**Disengaging steering-wheel hub with spokes, for sailing yachts**

**Who needs it**
- Yacht builders fitting an autopilot or a second helm. An idle wheel that keeps turning is a drag and a hazard.
- The helmsman must uncouple the wheel at its hub, and work the pedestal's friction brake from the same place.

**Must fit**
- Pedestal shaft: taper 3:10, Ø30 mm at its mouth, 40 mm long; key 8 x 7 x 32 mm to DIN 6885; end M16 x 1.5, 14 mm long; bored 8.5 mm through.
- Brake: pushed through that bore. Its push face lies 44 mm behind the taper's mouth and recedes 4 mm with wear. It needs 2 mm of clearance when off.
- Wheel: the rim builder welds his 316 tubes, Ø16 x 1 mm, to our ten spoke ends at radius 137 mm. There are five pairs at 72°. A pair's centres are 25.6 mm apart there, and each tube leans 0.9° toward its partner.

**Targets**
- Steering torque 250 N·m each way without yielding (450 N on an 1,100 mm wheel).
- Free play at that rim: 6 mm at most.
- Uncouples by hand in six turns or fewer, with 3 N·m or less.
- Re-engages at steps of 15° or less.
- The freed wheel turns all round and can't come off.
- Neither control blocks the other. The brake control takes 5 N·m.
- Settings hold under engine vibration.
- Reaches no more than 160 mm forward of the taper's mouth, in any position.
- Mass 4.5 kg or less.
- Fitted on board from the front with hand tools.
- Salt spray, sun, -20 to 60 °C.

**Business**
- 300 a year.
- Works cost €750 or less; tooling €6,000 or less in all.

**Shop**
- A general marine-fittings maker: sheet work, welding, machining, tube bending, polishing. Subcontractors cast, forge, mould plastics and rubber, cut gears, and plate or coat. Stockists carry metals, plastics and standard parts.

## Design

## What the helm asks of the hub

The hub must carry 250 N·m, then let go of it by hand. On a clutch circle of Ø72 mm, 250 N·m is 250/0.036 = 6.9 kN. Hand effort is limited to 3 N·m, so the hand may move the clutch but can't supply its grip.

The brake's push has to run through the shaft's bore, so both controls share one axis.

## Letting go of 250 N·m by hand

| Choice | Option | At the brief's limits | Result |
|---|---|---|---|
| Clutch | Friction cone, 10° half-angle, friction 0.1 | 6.9 kN / 0.1 x sin 10° = 12 kN of thrust; an M39 thread alone then takes 0.2 x 12,000 x 0.019 = 46 N·m | Fails 3 N·m |
| | Face teeth | Carry the torque, but two rings of teeth must be milled | Loses on cost |
| | Pins in drilled holes | Torque carried by shape; the screw only moves the wheel | Chosen |
| Screw | Ahead of the wheel's journal | Its 23 mm of thread adds to the length: 143.5 + 23 = 166.5 mm | Fails 160 mm |
| | Inside the journal | 143.5 mm with the clutch out | Chosen |
| Brake knob | Fixed to the brake screw | Clutch out 8 mm and brake in 7.5 mm need a 15.5 mm gap, which can shut on fingers | Loses |
| | Rides with the clutch knob | Gap stays at 3.5 mm | Chosen |

Five pins enter a flange with 30 holes, so the wheel engages every 12°. The holes' Ø7.6 lead-ins are wider than their 7.5 mm spacing, so they run together and leave no flat for a pin to land on.

A bronze bush screws into the base at 1.5 mm a turn. Its collar is trapped in the wheel with 0.5 mm of end play, so one screw drives the wheel both ways without a spring. The pins enter 6.5 mm and leave after 7 mm. At 8 mm, or 5.3 turns, a lip in the bush meets the head of the wheel nut. A 1 mm pitch would need eight turns. The stop is fixed to the shaft, so the wheel can't be unscrewed. At the stop 18 mm of thread still overlaps, less the lead-ins.

## Pins sized for two out of five

Hole positions vary, so I assume that two pins may take everything: 3.47 kN each. The Ø5.03 nose touches 3 mm of parallel hole, whose middle lies 1.69 mm from the nose's root. Bending is 3,472 x 1.69 / 12.5 = 470 MPa, so the pins are cold-drawn 316 that yields at 500 MPa. That 6% margin rests on the assumed share, so it isn't proof. The Ø7.04 shank tapers to the nose inside the lead-in, which keeps that lever short.

The pins' tails key the welded hub to the base ring. With all five sharing, each sees 1,389 / 12.1 = 115 MPa in shear. Five clamping screws help by friction: 0.15 x 20,000 N x 0.035 m = 105 N·m.

## Keeping weld heat off the bearings

The spokes are welded into a separate hub, and the bearings sit in the base ring, whose sleeve goes inside it. Hollows leave 2.3 to 3 mm of skin under each weld, close enough to the 1 mm tube to fuse with it. At full torque the rim loads each tube with 250/0.55/10 = 45.5 N. Over the 506.5 mm from rim to hub that gives 23 N·m, or 138 MPa in the spoke, if the rim adds no stiffness.

The freed wheel turns on two split acetal rings, 42 mm apart. Both stay on the journal at full stroke.

## Two knobs that don't argue

The brake knob's pocket slides along a hexagon head on the brake stud. Knob and clutch travel together while the stud stays put. The stud runs in the wheel nut's M10 thread and pushes a Ø8 rod through the shaft. An acetal bearing joins the knobs, lets them turn separately and keeps their aluminium faces apart.

An O-ring on the wheel nut rubs in the bush, with an estimated drag of 0.3 N·m, to stop the clutch knob shaking round.

## Materials and making at 300 a year

€6,000 of tooling pays for jigs, not for a set of moulds and casting dies, so the shapes suit turning and simple milling. Aluminium is chosen for both knobs. The clutch knob has about 130 cm³; in 316 it would add 0.7 kg and bring the hub to 4.6 kg.

| Pieces | Material | Process, and what it asks |
|---|---|---|
| Base | Duplex 1.4462 | Turn, drill, broach; through keyway, thread relief |
| Spoke hub | 316 | Turn, mill hollows, drill sockets, weld, finish bore |
| Spokes (10) | 316 tube | Saw square; stock section |
| Base ring | Duplex 1.4462 | Turn, drill; through holes |
| Retaining ring | 316 | Turn, drill; through holes |
| Clutch pins (5) | Cold-drawn 316 | Turn; shoulder wide enough to press on |
| Screw bush, wheel nut | Phosphor bronze | Turn, thread, drill or mill; runs against stainless |
| Spinner (clutch knob), brake knob | 6061-T6, anodised | Turn, mill; round-bottomed grip grooves |
| Bearing rings (2), knob bearing | Acetal | Turn, slit; room to flex |
| Insulating washer | Phenolic laminate, 2 mm | Cut from sheet; keeps bronze off aluminium |
| Brake stud | 316 hexagon bar | Turn; the bar's flats are the head |
| Brake rod | 316 bar | Turn |

Bought: five M5 x 70 and four M5 x 30 countersunk screws to ISO 10642, four EPDM grip rings and the NBR friction ring.

## Order of assembly

1. Weld the spokes into the hub; finish its bore; polish and passivate.
2. Press the pins into the base ring and spring in the bearing rings.
3. Add hub, bush, retaining ring and long screws, then washer, spinner and short screws.
4. Set the base on the shaft, slide on the wheel and screw the spinner home.
5. Put the friction ring on the wheel nut and pass both through the spinner's Ø29 bore. Tighten it to 50 N·m with a 19 mm socket and thread lock.
6. Join knob, stud, bearing and rod. Screw the stud in and click the bearing into the spinner.

## Check against the brief

| Target | Verdict |
|---|---|
| Shaft, brake and rim interfaces | Rim: met, with 16 x 1 mm tube ends at radius 137 mm, 25.6 mm apart. Brake: met at nominal size only. The rod end lies 41 mm back when off, 3 mm clear, and reaches 48.5 mm, only 0.5 mm past a fully worn brake. A shaft 0.15 mm oversize uses that up, so the buyer's taper limits must settle the rod's length. Shaft: to be tested. Its taper ends flush with the base's inner shoulder, so at nominal size a flat nut would meet the shaft with no draw in hand. The nut's rear face therefore has a Ø19 recess over the shaft's end. Its 1 mm of draw takes up 1 x 3/10 = 0.3 mm of difference in diameter, and still leaves the brake 3 - 1 = 2 mm clear |
| 250 N·m without yielding | Not met in the worst case. With two pins working, contact averages 3,472/(5.03 x 3) = 230 MPa, above the roughly 205 MPa yield of annealed 316, in which the holes' edges would bed in. The pins' 10 mm seats in the base ring, loaded from 2.7 mm outside, see a peak of 3,472/(7.04 x 10) x (4 + 6 x 2.7/10) = 277 MPa. Base and base ring are therefore both turned from duplex 1.4462 bar, which yields at 450 MPa but costs more to buy and cut. Two tails without friction would see 288 MPa, right at their shear limit, and tilt the pins in their seats with 6 x 3,472 x 16.2/(7.04 x 10²) = 479 MPa, above 450. The hub needs a stronger key to the base ring than these tails, and the pins a stronger bar. The whole path then needs a torque test |
| Rim play 6 mm | Met: at the size limits 0.30 mm at radius 36, or 4.6 mm at the rim |
| Six turns | Met: 5.3 to the stop |
| 3 N·m | To be tested, with no steering load on the pins. The brake has to hold the shaft meanwhile; a hand on the wheel does so only while the pins are engaged. For 200 N of push: thread 0.8, collar 1.1, drag 0.3 = 2.2 N·m |
| Steps of 15° | Met: 12°. A pin stopped on the ridge between two holes needs a nudge of the wheel |
| Freed wheel turns, stays on | Met: pins 1 mm clear; the wheel nut's head stops the bush |
| Controls independent | Met within the brake's range. Unscrewed over two turns past off with the clutch out, the brake lifts the knob from its catch on re-engaging; it clicks back, but this stays open until the stud has its own stop |
| Brake control 5 N·m | Met: 2.5 kN of thrust, 50 MPa in the rod and 82 MPa on its shoulder |
| Vibration | Clutch: to be tested, with its O-ring. Brake: not met, as nothing holds its stud when off; it needs a friction ring too |
| 160 mm forward | Met: 143.5 mm |
| 4.5 kg | Met: 3.9 kg, summed over the pieces |
| Fitted from the front | Met: steps 4 to 6 need only a torque wrench with a 19 mm socket, through the Ø29 bore |
| Salt, sun, temperature | To be tested. 316 pins slide in duplex holes and rely on grease, whose renewal the test must set |
| Cost and tooling | Not costed: pieces and jigs must be priced against €750 and €6,000 before release. Served by bar and tube stock, drilled holes instead of teeth, bought screws and rings, and no moulds |

Other trade-offs: the washer has only 1.25 mm outside its screw holes, so it must only be clamped. The spinner is centred by its screws alone and can be fitted turned over. Burrs at the clutch holes' rear edges could cut fingers, so these edges are broken by 0.5 mm; the pins stop 8 - 6.5 = 1.5 mm short of the rear face.

design.py (build123d, millimetres) builds the pieces and their assembly, and ends with product, the parts list, where each made piece names the folder of its shop programs. Its other words: bodies: what moves as one, the first standing still; joins: how the copies of a body hold; joints: a tree, each at 0 in the pose drawn; after: joints that move first; holds_by: the pair that keeps a setting, or hand, or load; stops: copies that meet at the end of a range; loops: pins that close a linkage; followers: pushed along until they touch; order: each copy with the way it comes from, and how far; show: about six seconds of the product at work; stands: false if it is held, hung or bolted down; mounted: what a wall, door or bench holds; pushed: stays until it is moved on; part_of: the larger machine; yearly: how many are made in a year; spec: the ratings, loads, sizes and flows of such a product; tolerances: datums, sizes and fits that matter, by piece.

FILE: design.py
"""Disengaging hub of a yacht's steering wheel. Each piece lies along z, with +z toward the helmsman."""
from math import cos, radians, sin, sqrt

from build123d import *


EDGE, CHAMFER, BEVEL = 0.5, 1, 1.5  # broken edges, lead-ins, outer edges of flanges
ROUND = 2  # edges of both knobs

# Base
BASE_D, BASE_T = 88, 8
BASE_L, JOURNAL_D, JOURNAL_PLAY = 68, 47, 0.1
SHAFT_D, TAPER, TAPER_L = 30, 3 / 10, 40  # seat of the 30 mm steering shaft, taper 3:10
KEY_W, KEY_DEPTH = 8, 3.3  # DIN 6885 keyway, JS9, for an 8 x 7 x 32 key at the taper's wide end
THREAD_D, THREAD_PITCH, SPINNER_STROKE = 39, 1.5, 8  # M39 x 1.5, 6H/6g
RELIEF_W, BASE_RELIEF_D = 4, 39.6
CLUTCH_HOLES, CLUTCH_HOLE_D = 30, 5.2  # the wheel engages every 12 degrees
CLUTCH_SINK_D = 7.6  # the lead-ins run into each other and leave no flat for a pin to land on

# Spoke hub and spokes
HUB_D = 87
HUB_L, HUB_BEVEL, HUB_BORE, SOCKET_D = 52, 3.5, 59, 16.1  # both ends lie under the lips of the rings
HUB_RECESS_D, HUB_RECESS_L = 60, 6  # clears the root of the sleeve
HOLLOW_W, HOLLOW_L, HOLLOW_DEPTH = 8, 24, 23  # one crosses each socket, and drains under the ring's lip
PAIRS, ROW_GAP, LEAN = 5, 28.5, 0.9
SPOKE_D, SPOKE_WALL, SPOKE_TIP_R = 16, 1, 137
SPOKE_L = 107  # passes the hollow and seats in the hub's inner wall
SKIN_T = 3 * SPOKE_WALL  # over a hollow, so that hub and spoke fuse at one heat
BOLT_CIRCLE, PIN_ANGLE, SCREW_ANGLE = 72, 134, 120  # pins and screws lie between the hollows
DRIVE_HOLE_D, DRIVE_HOLE_L = 4, 8  # take the tails of the clutch pins, 1.5 d from bore, hollow and screw passage

# Base ring and retaining ring: each has a lip that covers a bevel of the hub
RING_D, RING_T = 86, 10
LIP_H, LIP_LAND = 2.5, 0.2  # the lips stand 0.3 clear of the bevels, so the flat faces seat
SLEEVE_D, SLEEVE_L, RING_BORE = HUB_BORE - 0.06, HUB_L + 1, 47.6  # its nose centres the retaining ring
SLEEVE_ROOT_D = HUB_BORE + 0.6  # keeps the cutter of the hub's seat off the sleeve
BEARING_D, BEARING_W, BEARING_SLIT = 53, 5, 3
BEARING_FIRST, BEARING_GAP, BEARING_PLAY = 3, 42, 0.2
RETAINER_T, RETAINER_BORE, RECESS_L = 10.5, 51, 6  # gives the collar 0.5 of end play

# Clutch pins: the tail keys the hub to the base ring, the shoulder bears on the hub, the point turns the wheel into the nearest holes
PIN_SEAT_D, PIN_L, PIN_TAIL_L, PIN_TIP_R = 7, 16.5, 7, 0.5
PIN_D, PIN_TAIL_D = CLUTCH_HOLE_D - 0.17, DRIVE_HOLE_D - 0.08
PIN_SHANK_D, PIN_ROOT_R = PIN_SEAT_D + 0.04, 0.4  # the shank tapers to the nose at 45 degrees, inside the hole's lead-in

# Screw bush, washer and spinner
BUSH_L, BUSH_BORE, BOSS_D, BUSH_RELIEF_D = 38, 29, 50, 36.5
COLLAR_D, COLLAR_T, BOSS_L = 58, 4.5, 4.5
STOP_BORE, STOP_L = 24.6, 4  # this lip meets the wheel nut's head, so the wheel can't be unscrewed
WASHER_T = 2  # keeps bronze off aluminium
SPINNER_D, SPINNER_T = 98, 20
SPINNER_BORE, SPINNER_SCREWS, SPINNER_CIRCLE = 29, 4, 42  # the bore passes the wheel nut and its socket spanner
CATCH_D, CATCH_L = 31, 5  # room for the barb of the knob bearing
CORD, GRIP_GAP, GRIP_SINK = 3.5, 8.6, 0.8  # O-rings, and how far their grooves' centres lie under the rim
GRIP_BITE = 0.2  # the rings grip by 6% of stretch, and are drawn this far into their grooves

# Wheel nut: set with 50 N m and thread lock, it draws the base onto the shaft, stops the bush and carries the brake's thread
NUT_D, NUT_L, NUT_AF, NUT_HEAD_D, NUT_HEAD_L = 24, 36, 19, 28.6, 8
NUT_THREAD_D, NUT_PITCH, NUT_BORE_L = 16, 1.5, 20  # M16 x 1.5, for the shaft's end, 14 long and bored 8.5 for the rod
NUT_RECESS_D, NUT_RECESS_L = 19, 1  # clears the taper's 18 mm end, so the nut can draw the base home
FRICTION_CORD, FRICTION_ROOT_D, FRICTION_W = 3, 24.2, 4  # squeezed by a fifth in the bush, the ring holds the spinner with 0.3 N m

# Brake knob and its bearing: they ride with the spinner and slide on the stud's head, so neither control blocks the other
KNOB_D, KNOB_RIM_L, KNOB_CONE_L, KNOB_FLAT_D, KNOB_GAP = 78, 20, 10, 46, 3.5
KNOB_BORE, KNOB_WALL, KNOB_FLOOR_D, KNOB_BOSS_D = 66, 2, 44, 24
POCKET_W, POCKET_L, POCKET_R = 14.3, 18, 4.5  # greased, it drives the stud's head by two flats
SNAP_D, SNAP_Z, SNAP_W, SNAP_PLAY = 23.2, 17, 3, 0.1  # groove in the boss, for the bearing's bead
GUIDE_D, GUIDE_NOSE_D, GUIDE_NOSE_L, GUIDE_BORE, GUIDE_PLAY = 35, SPINNER_BORE - 0.4, 20, 12.6, 0.3
FINGERS, FINGER_L, FINGER_T, FINGER_GAP = 6, 17, 2, 4  # at both ends; those of the nose click into the spinner with 45 N and out with 120 N
BARB_D, BARB_LEAD_L, BARB_TIP_D = 30, 3, 28.2

# Brake stud and rod: the rod meets the pedestal's brake about 2 turns in, with 3 more in hand for wear
STUD_D, STUD_PITCH, STUD_HOLE_L, STUD_RELIEF_D, STUD_RELIEF_W = 10, 1.5, 11, 7.7, 3  # M10
STUD_L, STUD_END_L, STUD_NECK_D, STUD_AF, STUD_HEAD_L = 68, 21, 12, 14, 8
BRAKE_IN = 7.5  # travel of the stud toward the pedestal
ROD_D, ROD_OUT = 8, 41
SPIGOT_L, SPIGOT_RELIEF_D, SPIGOT_RELIEF_W = 8, 3.8, 2  # M5

# Bought fasteners
SCREW_D, SCREW_PITCH, SCREW_CLEAR_D, HEAD_D, HEX_AF, HEX_L = 5, 0.8, 5.5, 11.2, 3, 2.2  # ISO 10642 M5
HUB_SCREW_L, SPINNER_SCREW_L = 70, 30

# Stations along the axis, from the rear face of the base
HUB_Z = BASE_T + RING_T
RETAINER_Z = HUB_Z + HUB_L
WASHER_Z = RETAINER_Z + RING_T
SPINNER_Z = WASHER_Z + WASHER_T
KNOB_Z = SPINNER_Z + SPINNER_T + KNOB_GAP
KNOB_L = KNOB_RIM_L + KNOB_CONE_L
KNOB_FLOOR = KNOB_L - KNOB_WALL
GUIDE_Z = SPINNER_Z + SPINNER_T + GUIDE_PLAY
STUD_Z = TAPER_L + NUT_L + BRAKE_IN - STUD_END_L
ROD_L = STUD_Z + ROD_OUT
AXIS_HEIGHT = SPOKE_TIP_R * cos(radians(180 / PAIRS)) + SPOKE_D / 2 * sin(radians(180 / PAIRS))

HOLLOW_R = HUB_D / 2 - SKIN_T - HOLLOW_W / 2
LIP_R = RING_D / 2 - LIP_LAND - LIP_H
TAPER_END_D = SHAFT_D - TAPER * TAPER_L
PIN_ROOT_Z = -RING_T - (PIN_SHANK_D - PIN_D) / 2
NUT_BODY_L = WASHER_Z - BUSH_L + STOP_L + SPINNER_STROKE - TAPER_L
GUIDE_T = KNOB_GAP - GUIDE_PLAY
BARB_H = (BARB_D - GUIDE_NOSE_D) / 2
BARB_Z = CATCH_L - SPINNER_T - 2 * GUIDE_PLAY - (BARB_D - SPINNER_BORE) / 2
BEARING_STATIONS = (BEARING_FIRST, BEARING_FIRST + BEARING_GAP)
UP = (Align.CENTER, Align.CENTER, Align.MIN)
DOWN = (Align.CENTER, Align.CENTER, Align.MAX)


def rim(part, d, *heights):
    """The circular edges of diameter d round the axis, at these heights."""
    return [e for e in part.edges().filter_by(GeomType.CIRCLE)
            if abs(2 * e.radius - d) < 1e-3 and any(abs(e.arc_center.Z - z) < 1e-3 for z in heights)]


def grip_stations(length):
    return [(length - GRIP_GAP) / 2, (length + GRIP_GAP) / 2]


def grip_grooves(d, length):
    """Section of the two round-bottomed grooves in a rim."""
    with BuildSketch(Plane.XZ) as grooves:
        with Locations([(d / 2 - GRIP_SINK + CORD / 2, z) for z in grip_stations(length)]):
            SlotCenterToCenter(CORD, CORD)
    return grooves.sketch


def sockets():
    """Where each spoke passes the hub's skin, with z along the spoke."""
    return [Rot(0, 0, i * 360 / PAIRS) * Pos(0, HUB_D / 2, (HUB_L + row * ROW_GAP) / 2) * Rot(-90 - row * LEAN, 0, 0)
            for i in range(PAIRS) for row in (1, -1)]


def make_base():
    journal = JOURNAL_D - JOURNAL_PLAY
    with BuildPart() as base:
        Cylinder(BASE_D / 2, BASE_T, align=UP)
        Cylinder(journal / 2, BASE_L, align=UP)
        Cone(SHAFT_D / 2, TAPER_END_D / 2, TAPER_L, align=UP, mode=Mode.SUBTRACT)
        with Locations((0, 0, TAPER_L)):
            Cylinder(THREAD_D / 2, BASE_L - TAPER_L, align=UP, mode=Mode.SUBTRACT)
            Cylinder(BASE_RELIEF_D / 2, RELIEF_W, align=UP, mode=Mode.SUBTRACT)
        chamfer(rim(base, BASE_D, 0, BASE_T), BEVEL)
        chamfer(rim(base, journal, BASE_L), CHAMFER)
        chamfer(rim(base, THREAD_D, BASE_L), EDGE)
        with BuildSketch(Plane.YZ):
            Polygon((0, 0), (SHAFT_D / 2 + KEY_DEPTH, 0), (TAPER_END_D / 2 + KEY_DEPTH, TAPER_L), (0, TAPER_L), align=None)
        extrude(amount=KEY_W / 2, both=True, mode=Mode.SUBTRACT)
        with Locations((0, 0, BASE_T)), PolarLocations(BOLT_CIRCLE / 2, CLUTCH_HOLES, PIN_ANGLE):
            CounterSinkHole(CLUTCH_HOLE_D / 2, CLUTCH_SINK_D / 2, BASE_T, 90)
        chamfer(rim(base, CLUTCH_HOLE_D, 0), EDGE)
    return base.part


def make_spoke_hub():
    with BuildPart() as hub:
        Cylinder(HUB_D / 2, HUB_L, align=UP)
        chamfer(rim(hub, HUB_D, 0, HUB_L), HUB_BEVEL)
        Hole(HUB_BORE / 2)
        Cylinder(HUB_RECESS_D / 2, HUB_RECESS_L, align=UP, mode=Mode.SUBTRACT)
        with Locations((0, 0, HUB_RECESS_L)):
            Cone(HUB_RECESS_D / 2, HUB_BORE / 2, (HUB_RECESS_D - HUB_BORE) / 2, align=UP, mode=Mode.SUBTRACT)
        with PolarLocations(BOLT_CIRCLE / 2, PAIRS, SCREW_ANGLE):
            Hole(SCREW_CLEAR_D / 2)
        with PolarLocations(BOLT_CIRCLE / 2, PAIRS, PIN_ANGLE):
            Cylinder(DRIVE_HOLE_D / 2, DRIVE_HOLE_L, align=UP, mode=Mode.SUBTRACT)
        with BuildSketch(Plane.XY, Plane.XY.offset(HUB_L - HOLLOW_DEPTH)):
            with PolarLocations(HOLLOW_R, PAIRS, 90):
                SlotOverall(HOLLOW_L, HOLLOW_W, rotation=90)
        extrude(amount=HOLLOW_DEPTH, mode=Mode.SUBTRACT)
        with Locations(sockets()):
            Cylinder(SOCKET_D / 2, HUB_D / 2, mode=Mode.SUBTRACT)
    return hub.part


def make_spoke():
    with BuildPart() as spoke:
        with BuildSketch():
            Circle(SPOKE_D / 2)
            Circle(SPOKE_D / 2 - SPOKE_WALL, mode=Mode.SUBTRACT)
        extrude(amount=SPOKE_L)
    return spoke.part


def make_base_ring():
    length = RING_T + SLEEVE_L
    with BuildPart() as ring:
        Cylinder(RING_D / 2, RING_T + LIP_H, align=UP)
        with Locations((0, 0, RING_T)):
            Cone(LIP_R, LIP_R + LIP_H, LIP_H, align=UP, mode=Mode.SUBTRACT)
            Cylinder(SLEEVE_ROOT_D / 2, LIP_H, align=UP)
            Cylinder(SLEEVE_D / 2, SLEEVE_L, align=UP)
        Hole(RING_BORE / 2)
        with Locations([(0, 0, z) for z in BEARING_STATIONS]):
            Cylinder(BEARING_D / 2, BEARING_W + BEARING_PLAY, align=UP, mode=Mode.SUBTRACT)
        chamfer(rim(ring, RING_D, 0) + rim(ring, RING_BORE, 0), CHAMFER)
        chamfer(rim(ring, SLEEVE_D, length) + rim(ring, RING_BORE, length), EDGE)
        with PolarLocations(BOLT_CIRCLE / 2, PAIRS, PIN_ANGLE):
            Hole(PIN_SEAT_D / 2)
        with PolarLocations(BOLT_CIRCLE / 2, PAIRS, SCREW_ANGLE):
            Hole(SCREW_D / 2)
    return ring.part


def make_bearing_ring():
    with BuildPart() as ring:
        Cylinder(BEARING_D / 2, BEARING_W, align=UP)
        Hole(JOURNAL_D / 2)
        chamfer(rim(ring, BEARING_D, 0, BEARING_W) + rim(ring, JOURNAL_D, BEARING_W), EDGE)
        with Locations((0, BEARING_D / 2)):
            Box(BEARING_SLIT, BEARING_D / 2, BEARING_W, align=UP, mode=Mode.SUBTRACT)
    return ring.part


def make_retaining_ring():
    with BuildPart() as ring:
        with Locations((0, 0, -LIP_H)):
            Cylinder(RING_D / 2, RETAINER_T + LIP_H, align=UP)
            Cone(LIP_R + LIP_H, LIP_R, LIP_H, align=UP, mode=Mode.SUBTRACT)
        Cylinder(HUB_BORE / 2, RECESS_L, align=UP, mode=Mode.SUBTRACT)
        Hole(RETAINER_BORE / 2)
        chamfer(rim(ring, RING_D, RETAINER_T), CHAMFER)
        chamfer(rim(ring, RETAINER_BORE, RETAINER_T), EDGE)
        with Locations((0, 0, RETAINER_T)), PolarLocations(BOLT_CIRCLE / 2, PAIRS, SCREW_ANGLE):
            CounterSinkHole(SCREW_CLEAR_D / 2, HEAD_D / 2, RETAINER_T, 90)
    return ring.part


def make_screw_bush():
    body = BOSS_L + COLLAR_T
    with BuildPart() as bush:
        Cylinder(BOSS_D / 2, BOSS_L, align=DOWN)
        Cylinder(BUSH_RELIEF_D / 2, BUSH_L, align=DOWN)
        with Locations((0, 0, -BOSS_L)):
            Cylinder(COLLAR_D / 2, COLLAR_T, align=DOWN)
        with Locations((0, 0, -BUSH_L)):
            Cylinder(THREAD_D / 2, BUSH_L - body - RELIEF_W, align=UP)
        CounterBoreHole(STOP_BORE / 2, BUSH_BORE / 2, BUSH_L - STOP_L)
        chamfer(rim(bush, THREAD_D, -BUSH_L) + rim(bush, BUSH_BORE, 0), CHAMFER)
        chamfer(rim(bush, BOSS_D, 0) + rim(bush, COLLAR_D, -BOSS_L, -body), EDGE)
        with PolarLocations(SPINNER_CIRCLE / 2, SPINNER_SCREWS):
            Hole(SCREW_D / 2, body)
    return bush.part


def make_wheel_nut():
    with BuildPart() as nut:
        with BuildSketch(Plane.XY.offset(NUT_L)):
            RegularPolygon(NUT_AF / 2, 6, major_radius=False)
        extrude(amount=-NUT_L)
        Cylinder(NUT_D / 2, NUT_BODY_L, align=UP)
        with Locations((0, 0, NUT_BODY_L + NUT_HEAD_L / 2)):
            Cylinder(NUT_HEAD_D / 2, NUT_HEAD_L)
            Cylinder(NUT_HEAD_D / 2, FRICTION_W, mode=Mode.SUBTRACT)
            Cylinder(FRICTION_ROOT_D / 2, FRICTION_W)
        Hole(STUD_D / 2)
        Cylinder(NUT_THREAD_D / 2, NUT_BORE_L, align=UP, mode=Mode.SUBTRACT)
        Cylinder(NUT_RECESS_D / 2, NUT_RECESS_L, align=UP, mode=Mode.SUBTRACT)
    return nut.part


def make_washer():
    with BuildPart() as washer:
        with BuildSketch():
            Circle(BOSS_D / 2)
            Circle(CATCH_D / 2, mode=Mode.SUBTRACT)
            with PolarLocations(SPINNER_CIRCLE / 2, SPINNER_SCREWS):
                Circle(SCREW_CLEAR_D / 2, mode=Mode.SUBTRACT)
        extrude(amount=WASHER_T)
    return washer.part


def make_spinner():
    ramp = (CATCH_D - SPINNER_BORE) / 2
    with BuildPart() as spinner:
        Cylinder(SPINNER_D / 2, SPINNER_T, align=UP)
        fillet(rim(spinner, SPINNER_D, 0, SPINNER_T), ROUND)
        revolve(grip_grooves(SPINNER_D, SPINNER_T), Axis.Z, mode=Mode.SUBTRACT)
        Hole(SPINNER_BORE / 2)
        Cylinder(CATCH_D / 2, CATCH_L - ramp, align=UP, mode=Mode.SUBTRACT)
        with Locations((0, 0, CATCH_L)):
            Cone(CATCH_D / 2, SPINNER_BORE / 2, ramp, align=DOWN, mode=Mode.SUBTRACT)
        with Locations((0, 0, SPINNER_T)), PolarLocations(SPINNER_CIRCLE / 2, SPINNER_SCREWS):
            CounterSinkHole(SCREW_CLEAR_D / 2, HEAD_D / 2, SPINNER_T, 90)
    return spinner.part


def make_brake_knob():
    cone_d = KNOB_FLAT_D + 2 * KNOB_CONE_L
    slope = (KNOB_BORE - KNOB_FLOOR_D) / 2
    with BuildPart() as knob:
        Cylinder(KNOB_D / 2, KNOB_RIM_L, align=UP)
        with Locations((0, 0, KNOB_RIM_L)):
            Cone(cone_d / 2, KNOB_FLAT_D / 2, KNOB_CONE_L, align=UP)
        fillet(rim(knob, KNOB_D, 0, KNOB_RIM_L) + rim(knob, cone_d, KNOB_RIM_L) + rim(knob, KNOB_FLAT_D, KNOB_L), ROUND)
        revolve(grip_grooves(KNOB_D, KNOB_RIM_L), Axis.Z, mode=Mode.SUBTRACT)
        Cylinder(KNOB_BORE / 2, KNOB_FLOOR - slope, align=UP, mode=Mode.SUBTRACT)
        with Locations((0, 0, KNOB_FLOOR)):
            Cone(KNOB_BORE / 2, KNOB_FLOOR_D / 2, slope, align=DOWN, mode=Mode.SUBTRACT)
        Cylinder(KNOB_BOSS_D / 2, KNOB_FLOOR, align=UP)
        chamfer(rim(knob, KNOB_BORE, 0) + rim(knob, KNOB_BOSS_D, 0), CHAMFER)
        with BuildSketch(Plane.XY.offset(SNAP_Z)):
            Circle(KNOB_BOSS_D / 2)
            Circle(SNAP_D / 2, mode=Mode.SUBTRACT)
        extrude(amount=SNAP_W, mode=Mode.SUBTRACT)
        with BuildSketch():
            RectangleRounded(POCKET_L, POCKET_W, POCKET_R)
        extrude(amount=KNOB_FLOOR, mode=Mode.SUBTRACT)
    return knob.part


def make_knob_bearing():
    top = GUIDE_T + SNAP_Z + SNAP_W - SNAP_PLAY
    with BuildPart() as bearing:
        with BuildSketch(Plane.XZ):
            Polygon(*[(d / 2, z) for d, z in [
                (0, -GUIDE_NOSE_L), (BARB_TIP_D, -GUIDE_NOSE_L), (BARB_D, BARB_LEAD_L - GUIDE_NOSE_L), (BARB_D, BARB_Z),
                (GUIDE_NOSE_D, BARB_Z + BARB_H), (GUIDE_NOSE_D, top), (0, top)]], align=None)
        revolve(axis=Axis.Z)
        Cylinder(GUIDE_D / 2, GUIDE_T, align=UP)
        Hole(GUIDE_BORE / 2)
        with Locations((0, 0, GUIDE_T)):
            Cylinder((SNAP_D + SNAP_PLAY) / 2, top, align=UP, mode=Mode.SUBTRACT)
            Cylinder((KNOB_BOSS_D + SNAP_PLAY) / 2, SNAP_Z + SNAP_PLAY, align=UP, mode=Mode.SUBTRACT)
        chamfer(rim(bearing, SNAP_D + SNAP_PLAY, top), EDGE)
        with Locations((0, 0, -GUIDE_NOSE_L)):
            Cylinder(GUIDE_NOSE_D / 2 - FINGER_T, FINGER_L, align=UP, mode=Mode.SUBTRACT)
        with BuildSketch(Plane.XY.offset(-GUIDE_NOSE_L), Plane.XY.offset(top - FINGER_L)):
            with PolarLocations(GUIDE_NOSE_D / 2, FINGERS):
                Rectangle(2 * FINGER_GAP, FINGER_GAP)
        extrude(amount=FINGER_L, mode=Mode.SUBTRACT)
    return bearing.part


def make_brake_stud():
    with BuildPart() as stud:
        with BuildSketch(Plane.XY.offset(STUD_L)):
            RegularPolygon(STUD_AF / 2, 6, major_radius=False)
        extrude(amount=-STUD_HEAD_L)
        Cylinder(STUD_RELIEF_D / 2, STUD_END_L, align=UP)
        Cylinder(STUD_D / 2, STUD_END_L - STUD_RELIEF_W, align=UP)
        with Locations((0, 0, STUD_END_L)):
            Cylinder(STUD_NECK_D / 2, STUD_L - STUD_HEAD_L - STUD_END_L, align=UP)
        chamfer(rim(stud, STUD_D, 0), CHAMFER)
        Cylinder(SCREW_D / 2, STUD_HOLE_L, align=UP, mode=Mode.SUBTRACT)
    return stud.part


def make_brake_rod():
    with BuildPart() as rod:
        Cylinder(ROD_D / 2, ROD_L, align=DOWN)
        Cylinder(SPIGOT_RELIEF_D / 2, SPIGOT_RELIEF_W, align=UP)
        with Locations((0, 0, SPIGOT_L)):
            Cylinder(SCREW_D / 2, SPIGOT_L - SPIGOT_RELIEF_W, align=DOWN)
        chamfer(rim(rod, SCREW_D, SPIGOT_L) + rim(rod, ROD_D, -ROD_L), EDGE)
    return rod.part

def make_screw(length):
    with BuildPart() as screw:
        Cone(SCREW_D / 2, HEAD_D / 2, (HEAD_D - SCREW_D) / 2, align=DOWN)
        Cylinder(SCREW_D / 2, length, align=DOWN)
        chamfer(rim(screw, SCREW_D, -length), EDGE)
        with BuildSketch():
            RegularPolygon(HEX_AF / 2, 6, major_radius=False)
        extrude(amount=-HEX_L, mode=Mode.SUBTRACT)
    return screw.part

def make_clutch_pin():
    r, apex = PIN_D / 2, -PIN_L - PIN_TIP_R * (sqrt(2) - 1)
    with BuildPart() as pin:
        with BuildSketch(Plane.XZ) as section:
            Polygon((0, apex), (r, apex + r), (r, 0), (-r, 0), (-r, apex + r), align=None)
            fillet(section.vertices().sort_by(Axis.Y)[0], PIN_TIP_R)
            split(bisect_by=Plane.YZ)
        revolve(axis=Axis.Z)
        Cylinder(PIN_SHANK_D / 2, RING_T, align=DOWN)
        with Locations((0, 0, PIN_ROOT_Z)):
            Cone(r, PIN_SHANK_D / 2, -PIN_ROOT_Z - RING_T, align=UP)
        fillet(rim(pin, PIN_D, PIN_ROOT_Z), PIN_ROOT_R)
        Cylinder(PIN_TAIL_D / 2, PIN_TAIL_L, align=UP)
        chamfer(rim(pin, PIN_TAIL_D, PIN_TAIL_L), EDGE)
    return pin.part


def make_friction_ring():
    with BuildPart() as ring:
        Torus((FRICTION_ROOT_D + BUSH_BORE) / 4, FRICTION_CORD / 2)
    return ring.part


def make_grip_ring(d):
    """An O-ring as stretched into the groove of a rim of diameter d."""
    with BuildPart() as ring:
        Torus(d / 2 - GRIP_SINK - GRIP_BITE, CORD / 2)
    return ring.part


def at(z):
    """A station on the wheel's axis, which points to -y."""
    return Location((0, -z, AXIS_HEIGHT), (90, 0, 0))


if __name__ == "__main__":
    spoke, bearing_ring, pin = make_spoke(), make_bearing_ring(), make_clutch_pin()
    hub_screw, spinner_screw = make_screw(HUB_SCREW_L), make_screw(SPINNER_SCREW_L)
    spinner_grip, knob_grip = make_grip_ring(SPINNER_D), make_grip_ring(KNOB_D)
    spoke_root = Pos(0, 0, SPOKE_TIP_R - SPOKE_L - HUB_D / 2)
    assembly = Compound(children=[
        at(0) * make_base(),  # Base-1
        at(BASE_T) * make_base_ring(),  # Base ring-1
        *[at(BASE_T + z + BEARING_PLAY / 2) * bearing_ring for z in BEARING_STATIONS],  # Bearing ring
        *[at(HUB_Z) * p * pin for p in PolarLocations(BOLT_CIRCLE / 2, PAIRS, PIN_ANGLE)],  # Clutch pin
        at(HUB_Z) * make_spoke_hub(),  # Spoke hub-1
        *[at(HUB_Z) * socket * spoke_root * spoke for socket in sockets()],  # Spoke
        at(RETAINER_Z) * make_retaining_ring(),  # Retaining ring-1
        *[at(RETAINER_Z + RETAINER_T) * p * hub_screw for p in PolarLocations(BOLT_CIRCLE / 2, PAIRS, SCREW_ANGLE)],  # Hub screw, thread lock
        at(WASHER_Z) * make_screw_bush(),  # Screw bush-1
        at(WASHER_Z) * make_washer(),  # Insulating washer-1
        at(SPINNER_Z) * make_spinner(),  # Spinner-1
        *[at(SPINNER_Z + SPINNER_T) * p * spinner_screw for p in PolarLocations(SPINNER_CIRCLE / 2, SPINNER_SCREWS)],  # Spinner screw, thread lock
        *[at(SPINNER_Z + z) * spinner_grip for z in grip_stations(SPINNER_T)],  # Spinner grip ring
        at(TAPER_L) * make_wheel_nut(),  # Wheel nut-1
        at(TAPER_L + NUT_BODY_L + NUT_HEAD_L / 2) * make_friction_ring(),  # Friction ring-1
        at(KNOB_Z) * make_brake_knob(),  # Brake knob-1
        *[at(KNOB_Z + z) * knob_grip for z in grip_stations(KNOB_RIM_L)],  # Knob grip ring
        at(GUIDE_Z) * make_knob_bearing(),  # Knob bearing-1
        at(STUD_Z) * make_brake_stud(),  # Brake stud-1
        at(STUD_Z) * make_brake_rod(),  # Brake rod-1
    ])


def copies(name, count):
    return [f"{name}-{i + 1}" for i in range(count)]


def thread(male, d, pitch, start, end):
    return {"male": male, "d": d, "pitch": pitch, "from": [0, 0, start], "to": [0, 0, end]}


FRONT, REAR, CENTRE = [0, -1, 0], [0, 1, 0], [0, 0, AXIS_HEIGHT]
SPOKES, PINS, BEARINGS = copies("Spoke", 2 * PAIRS), copies("Clutch pin", PAIRS), copies("Bearing ring", 2)
HUB_SCREWS, SPINNER_BOLTS = copies("Hub screw, thread lock", PAIRS), copies("Spinner screw, thread lock", SPINNER_SCREWS)
SPINNER_GRIPS, KNOB_GRIPS = copies("Spinner grip ring", 2), copies("Knob grip ring", 2)
STEEL_316 = {"material": "stainless steel 316", "finish": "stainless steel"}
DUPLEX = {"material": "stainless steel 1.4462 (duplex)", "finish": "stainless steel"}  # yields at 450 MPa, for the pins' holes
ANODISED = {"material": "aluminium 6061-T6", "finish": "aluminium"}
CAST_BRONZE = {"material": "phosphor bronze", "finish": "bronze"}
EPDM = {"material": "rubber EPDM", "finish": "black rubber"}
RELEASED = 360 * SPINNER_STROKE / THREAD_PITCH
BRAKE_OUT = KNOB_Z + KNOB_FLOOR - STUD_Z - STUD_L
BRAKE_ON, BRAKE_END, BRAKE_OFF = -2 * 360, -360 * BRAKE_IN / STUD_PITCH, 360 * BRAKE_OUT / STUD_PITCH
END_PLAY = RECESS_L - (SLEEVE_L - HUB_L) - COLLAR_T
STROKE = SPINNER_STROKE - END_PLAY
PIN_XY = BOLT_CIRCLE / 2 * cos(radians(PIN_ANGLE)), BOLT_CIRCLE / 2 * sin(radians(PIN_ANGLE))
TORQUE = 250  # N m

product = {
    "name": "Disengaging steering wheel hub for a sailing yacht",
    "yearly": 300,
    "part_of": "yacht steering pedestal",
    "stands": False,
    "mounted": ["Base-1", "Wheel nut-1"],  # on the taper, key and thread of the steering shaft
    "pieces": {
        "Base": {"folder": "base", **DUPLEX, "threads": [thread(False, THREAD_D, THREAD_PITCH, BASE_L, TAPER_L + RELIEF_W)]},
        "Base ring": {"folder": "base_ring", **DUPLEX},
        "Bearing ring": {"folder": "bearing_ring", "material": "acetal (POM)", "finish": "white plastic"},
        "Spoke hub": {"folder": "spoke_hub", **STEEL_316},
        "Spoke": {"folder": "spoke", **STEEL_316},
        "Retaining ring": {"folder": "retaining_ring", **STEEL_316},
        "Screw bush": {"folder": "screw_bush", **CAST_BRONZE, "threads": [thread(True, THREAD_D, THREAD_PITCH, -BUSH_L, -BOSS_L - COLLAR_T - RELIEF_W)]},
        "Wheel nut": {"folder": "wheel_nut", **CAST_BRONZE,
                      "threads": [thread(False, NUT_THREAD_D, NUT_PITCH, NUT_RECESS_L, NUT_BORE_L - 2 * NUT_PITCH), thread(False, STUD_D, STUD_PITCH, NUT_L, NUT_BORE_L)]},
        "Insulating washer": {"folder": "washer", "material": "phenolic laminate", "finish": "brown plastic"},  # doesn't creep under the screws
        "Spinner": {"folder": "spinner", **ANODISED},
        "Brake knob": {"folder": "brake_knob", **ANODISED},
        "Knob bearing": {"folder": "knob_bearing", "material": "acetal (POM)", "finish": "black plastic"},
        "Brake stud": {"folder": "brake_stud", **STEEL_316, "threads": [thread(True, STUD_D, STUD_PITCH, 0, STUD_END_L - STUD_RELIEF_W),
                                                                        thread(False, SCREW_D, SCREW_PITCH, 0, SPIGOT_L + 2 * SCREW_PITCH)]},
        "Brake rod": {"folder": "brake_rod", **STEEL_316, "threads": [thread(True, SCREW_D, SCREW_PITCH, SPIGOT_L, SPIGOT_RELIEF_W)]},
        "Clutch pin": {"folder": "clutch_pin", **STEEL_316},  # cold-drawn bar that yields at 500 MPa
        "Hub screw, thread lock": {"bought": f"ISO10642 M{SCREW_D}x{HUB_SCREW_L}", **STEEL_316},
        "Spinner screw, thread lock": {"bought": f"ISO10642 M{SCREW_D}x{SPINNER_SCREW_L}", **STEEL_316},  # insulating paste under the heads
        "Friction ring": {"bought": "NBR O-ring 24 x 3", "grams": 0.7, "material": "rubber NBR", "finish": "black rubber"},
        "Spinner grip ring": {"bought": "EPDM O-ring 88 x 3.5, stretched on", "grams": 3, **EPDM},
        "Knob grip ring": {"bought": "EPDM O-ring 69 x 3.5, stretched on", "grams": 2.5, **EPDM},
    },
    "bodies": {
        "base": ["Base-1", "Wheel nut-1", "Friction ring-1"],
        "wheel": ["Base ring-1", "Spoke hub-1", "Retaining ring-1", *SPOKES, *PINS, *BEARINGS, *HUB_SCREWS],
        "spinner": ["Screw bush-1", "Insulating washer-1", "Spinner-1", *SPINNER_BOLTS, *SPINNER_GRIPS],
        "brake": ["Brake stud-1", "Brake rod-1"],
        "knob": ["Brake knob-1", "Knob bearing-1", *KNOB_GRIPS],
    },
    "joins": [
        # TIG all round each spoke, to the hub's skin; the 0.8 fillet is polished and passivated, and isn't drawn
        *[[spoke, "Spoke hub-1", "weld"] for spoke in SPOKES],
        *[[pin, "Base ring-1", "press"] for pin in PINS],
        *[[ring, "Base ring-1", "snap"] for ring in BEARINGS],  # wound in with their ends overlapped, they spring into the grooves
        ["Brake rod-1", "Brake stud-1", "glue"],  # thread lock
        ["Knob bearing-1", "Brake knob-1", "snap"],
    ],
    "joints": [
        # Past BRAKE_OFF the stud lifts the knob out of its catch, and both unscrew as one
        {"name": "brake", "type": "screw", "on": "base", "moves": "brake", "at": CENTRE, "axis": FRONT, "pitch": STUD_PITCH,
         "range": [BRAKE_END, BRAKE_OFF]},
        {"name": "knob", "type": "slide", "on": "brake", "moves": "knob", "at": CENTRE, "axis": FRONT,
         "range": [-BRAKE_OUT, KNOB_FLOOR - STUD_HEAD_L - BRAKE_OUT]},
        {"name": "clutch", "type": "screw", "on": "base", "moves": "spinner", "at": CENTRE, "axis": FRONT, "pitch": THREAD_PITCH,
         "range": [0, RELEASED], "holds_by": ["Friction ring-1", "Screw bush-1"]},
        {"name": "wheel", "type": "turn-slide", "on": "base", "moves": "wheel", "at": CENTRE, "axis": FRONT,
         "range": {"slide": [-0.05, STROKE + 0.05]}, "after": {"clutch": RELEASED}},
    ],
    "followers": [{"joint": "wheel.slide", "between": ["Retaining ring-1", "Screw bush-1"], "pushed": True}],
    "loops": [{"between": ["knob", "spinner"], "at": list(at(GUIDE_Z - GUIDE_NOSE_L / 2).position), "axis": FRONT}],  # the bearing turns in the spinner
    "stops": [
        {"joint": "brake", "at": BRAKE_END, "between": ["Brake stud-1", "Wheel nut-1"]},  # reached only off the pedestal
        {"joint": "brake", "at": BRAKE_OFF, "between": ["Brake stud-1", "Brake knob-1"]},
        {"joint": "clutch", "at": 0, "between": ["Base ring-1", "Base-1"]},
        {"joint": "clutch", "at": RELEASED, "between": ["Screw bush-1", "Wheel nut-1"]},
    ],
    "order": [
        {"put": ["Base-1"]},
        {"group": "wheel", "steps": [
            {"group": "weldment", "steps": [
                {"put": ["Spoke hub-1"]},
                *[{"put": [spoke], "from": list((at(HUB_Z) * socket).z_axis.direction), "travel": 20} for spoke, socket in zip(SPOKES, sockets())]]},
            {"put": ["Base ring-1"]},
            {"put": PINS, "from": FRONT, "travel": 75},
            {"put": ["Bearing ring-1"], "from": REAR, "travel": 20},
            {"put": ["Bearing ring-2"], "from": FRONT, "travel": 25},
            {"put": ["@weldment"], "from": FRONT, "travel": 60},
            {"put": ["Screw bush-1"], "from": FRONT, "travel": 35},
            {"put": ["Retaining ring-1"], "from": FRONT, "travel": 20},
            {"put": HUB_SCREWS, "from": FRONT, "travel": 75},
            {"put": ["Insulating washer-1"], "from": FRONT, "travel": 10},
            {"put": ["Spinner-1"], "from": FRONT, "travel": 10},
            {"put": SPINNER_BOLTS, "from": FRONT, "travel": 35},
            {"put": SPINNER_GRIPS, "from": FRONT, "travel": 20}]},
        {"put": ["@wheel"], "from": FRONT, "travel": 70},
        {"group": "nut", "steps": [{"put": ["Wheel nut-1"]}, {"put": ["Friction ring-1"], "from": FRONT, "travel": 25}]},
        {"put": ["@nut"], "from": FRONT, "travel": 70},
        {"group": "brake", "steps": [
            {"put": ["Brake knob-1"]},
            {"put": ["Brake stud-1"], "from": REAR, "travel": 30},
            {"put": ["Knob bearing-1"], "from": REAR, "travel": 60},
            {"put": ["Brake rod-1"], "from": REAR, "travel": 15},
            {"put": KNOB_GRIPS, "from": FRONT, "travel": 30}]},
        {"put": ["@brake"], "from": FRONT, "travel": 150},
    ],
    "tolerances": {
        "Base": {"features": [{"at": [*PIN_XY, BASE_T / 2], "size": "H8", "position": 0.05},
                              {"at": [(JOURNAL_D - JOURNAL_PLAY) / 2, 0, BASE_L / 2], "size": "h8", "ra": 0.8},
                              *[{"at": [side * KEY_W / 2, (SHAFT_D + TAPER_END_D) / 4 + KEY_DEPTH / 2, TAPER_L / 2], "place": 0.02} for side in (1, -1)]]},
        "Base ring": {"features": [{"at": [*PIN_XY, RING_T / 2], "size": "H7", "position": 0.05},
                                   {"at": [SLEEVE_D / 2, 0, RING_T + SLEEVE_L / 2], "size": "h7"},
                                   *[{"at": [BEARING_D / 2, 0, z + BEARING_W / 2], "size": "H8"} for z in BEARING_STATIONS]]},
        "Bearing ring": {"features": [{"at": [BEARING_D / 2, 0, BEARING_W / 2], "size": "h9"}, {"at": [JOURNAL_D / 2, 0, BEARING_W / 2], "size": "H9"}]},
        "Spoke hub": {"features": [{"at": [*PIN_XY, DRIVE_HOLE_L / 2], "size": "H7", "position": 0.05}, {"at": [HUB_BORE / 2, 0, HUB_L / 2], "size": "H7"}]},
        "Retaining ring": {"features": [{"at": [HUB_BORE / 2, 0, RECESS_L / 2], "size": "H8"}]},
        "Clutch pin": {"features": [{"at": [PIN_SHANK_D / 2, 0, -RING_T / 2], "size": "h7"}, {"at": [PIN_D / 2, 0, -(RING_T + PIN_L) / 2], "size": "h7"},
                                    {"at": [PIN_TAIL_D / 2, 0, PIN_TAIL_L / 2], "size": "h7"}]},
    },
    "spec": {
        "size": [266, 177, 253], "grams": 3900, "use": "marine, outdoor, salt water", "celsius": [-20, 60],
        "mates": [["Wheel nut-1", "M16x1.5"]],
        "work": [{"drive": "clutch", "by": "hand", "out": "wheel.slide", "travel": STROKE, "newtons": 200}],
        # The rim, which is welded on later, shares the steering torque among the spokes.
        "loads": [{"joint": "wheel", "newton_metres": TORQUE}, {"joint": "clutch", "newton_metres": 3}, {"joint": "brake", "newton_metres": 5},
                  {"on": "Spoke-1", "newtons": TORQUE * 1000 / SPOKE_TIP_R / len(SPOKES), "way": [1, 0, 0],
                   "at": list((at(HUB_Z) * sockets()[0] * Pos(0, 0, SPOKE_TIP_R - HUB_D / 2)).position)}],
    },
    "show": [
        {"move": {"brake": BRAKE_ON, "clutch": 0}, "seconds": 0.8},
        {"move": {"clutch": RELEASED}, "seconds": 1.6},
        {"move": {"wheel.turn": 360}, "seconds": 1.8},
        {"move": {"clutch": 0}, "seconds": 1.6},
        {"move": {"brake": 0}, "seconds": 0.8},
    ],
}
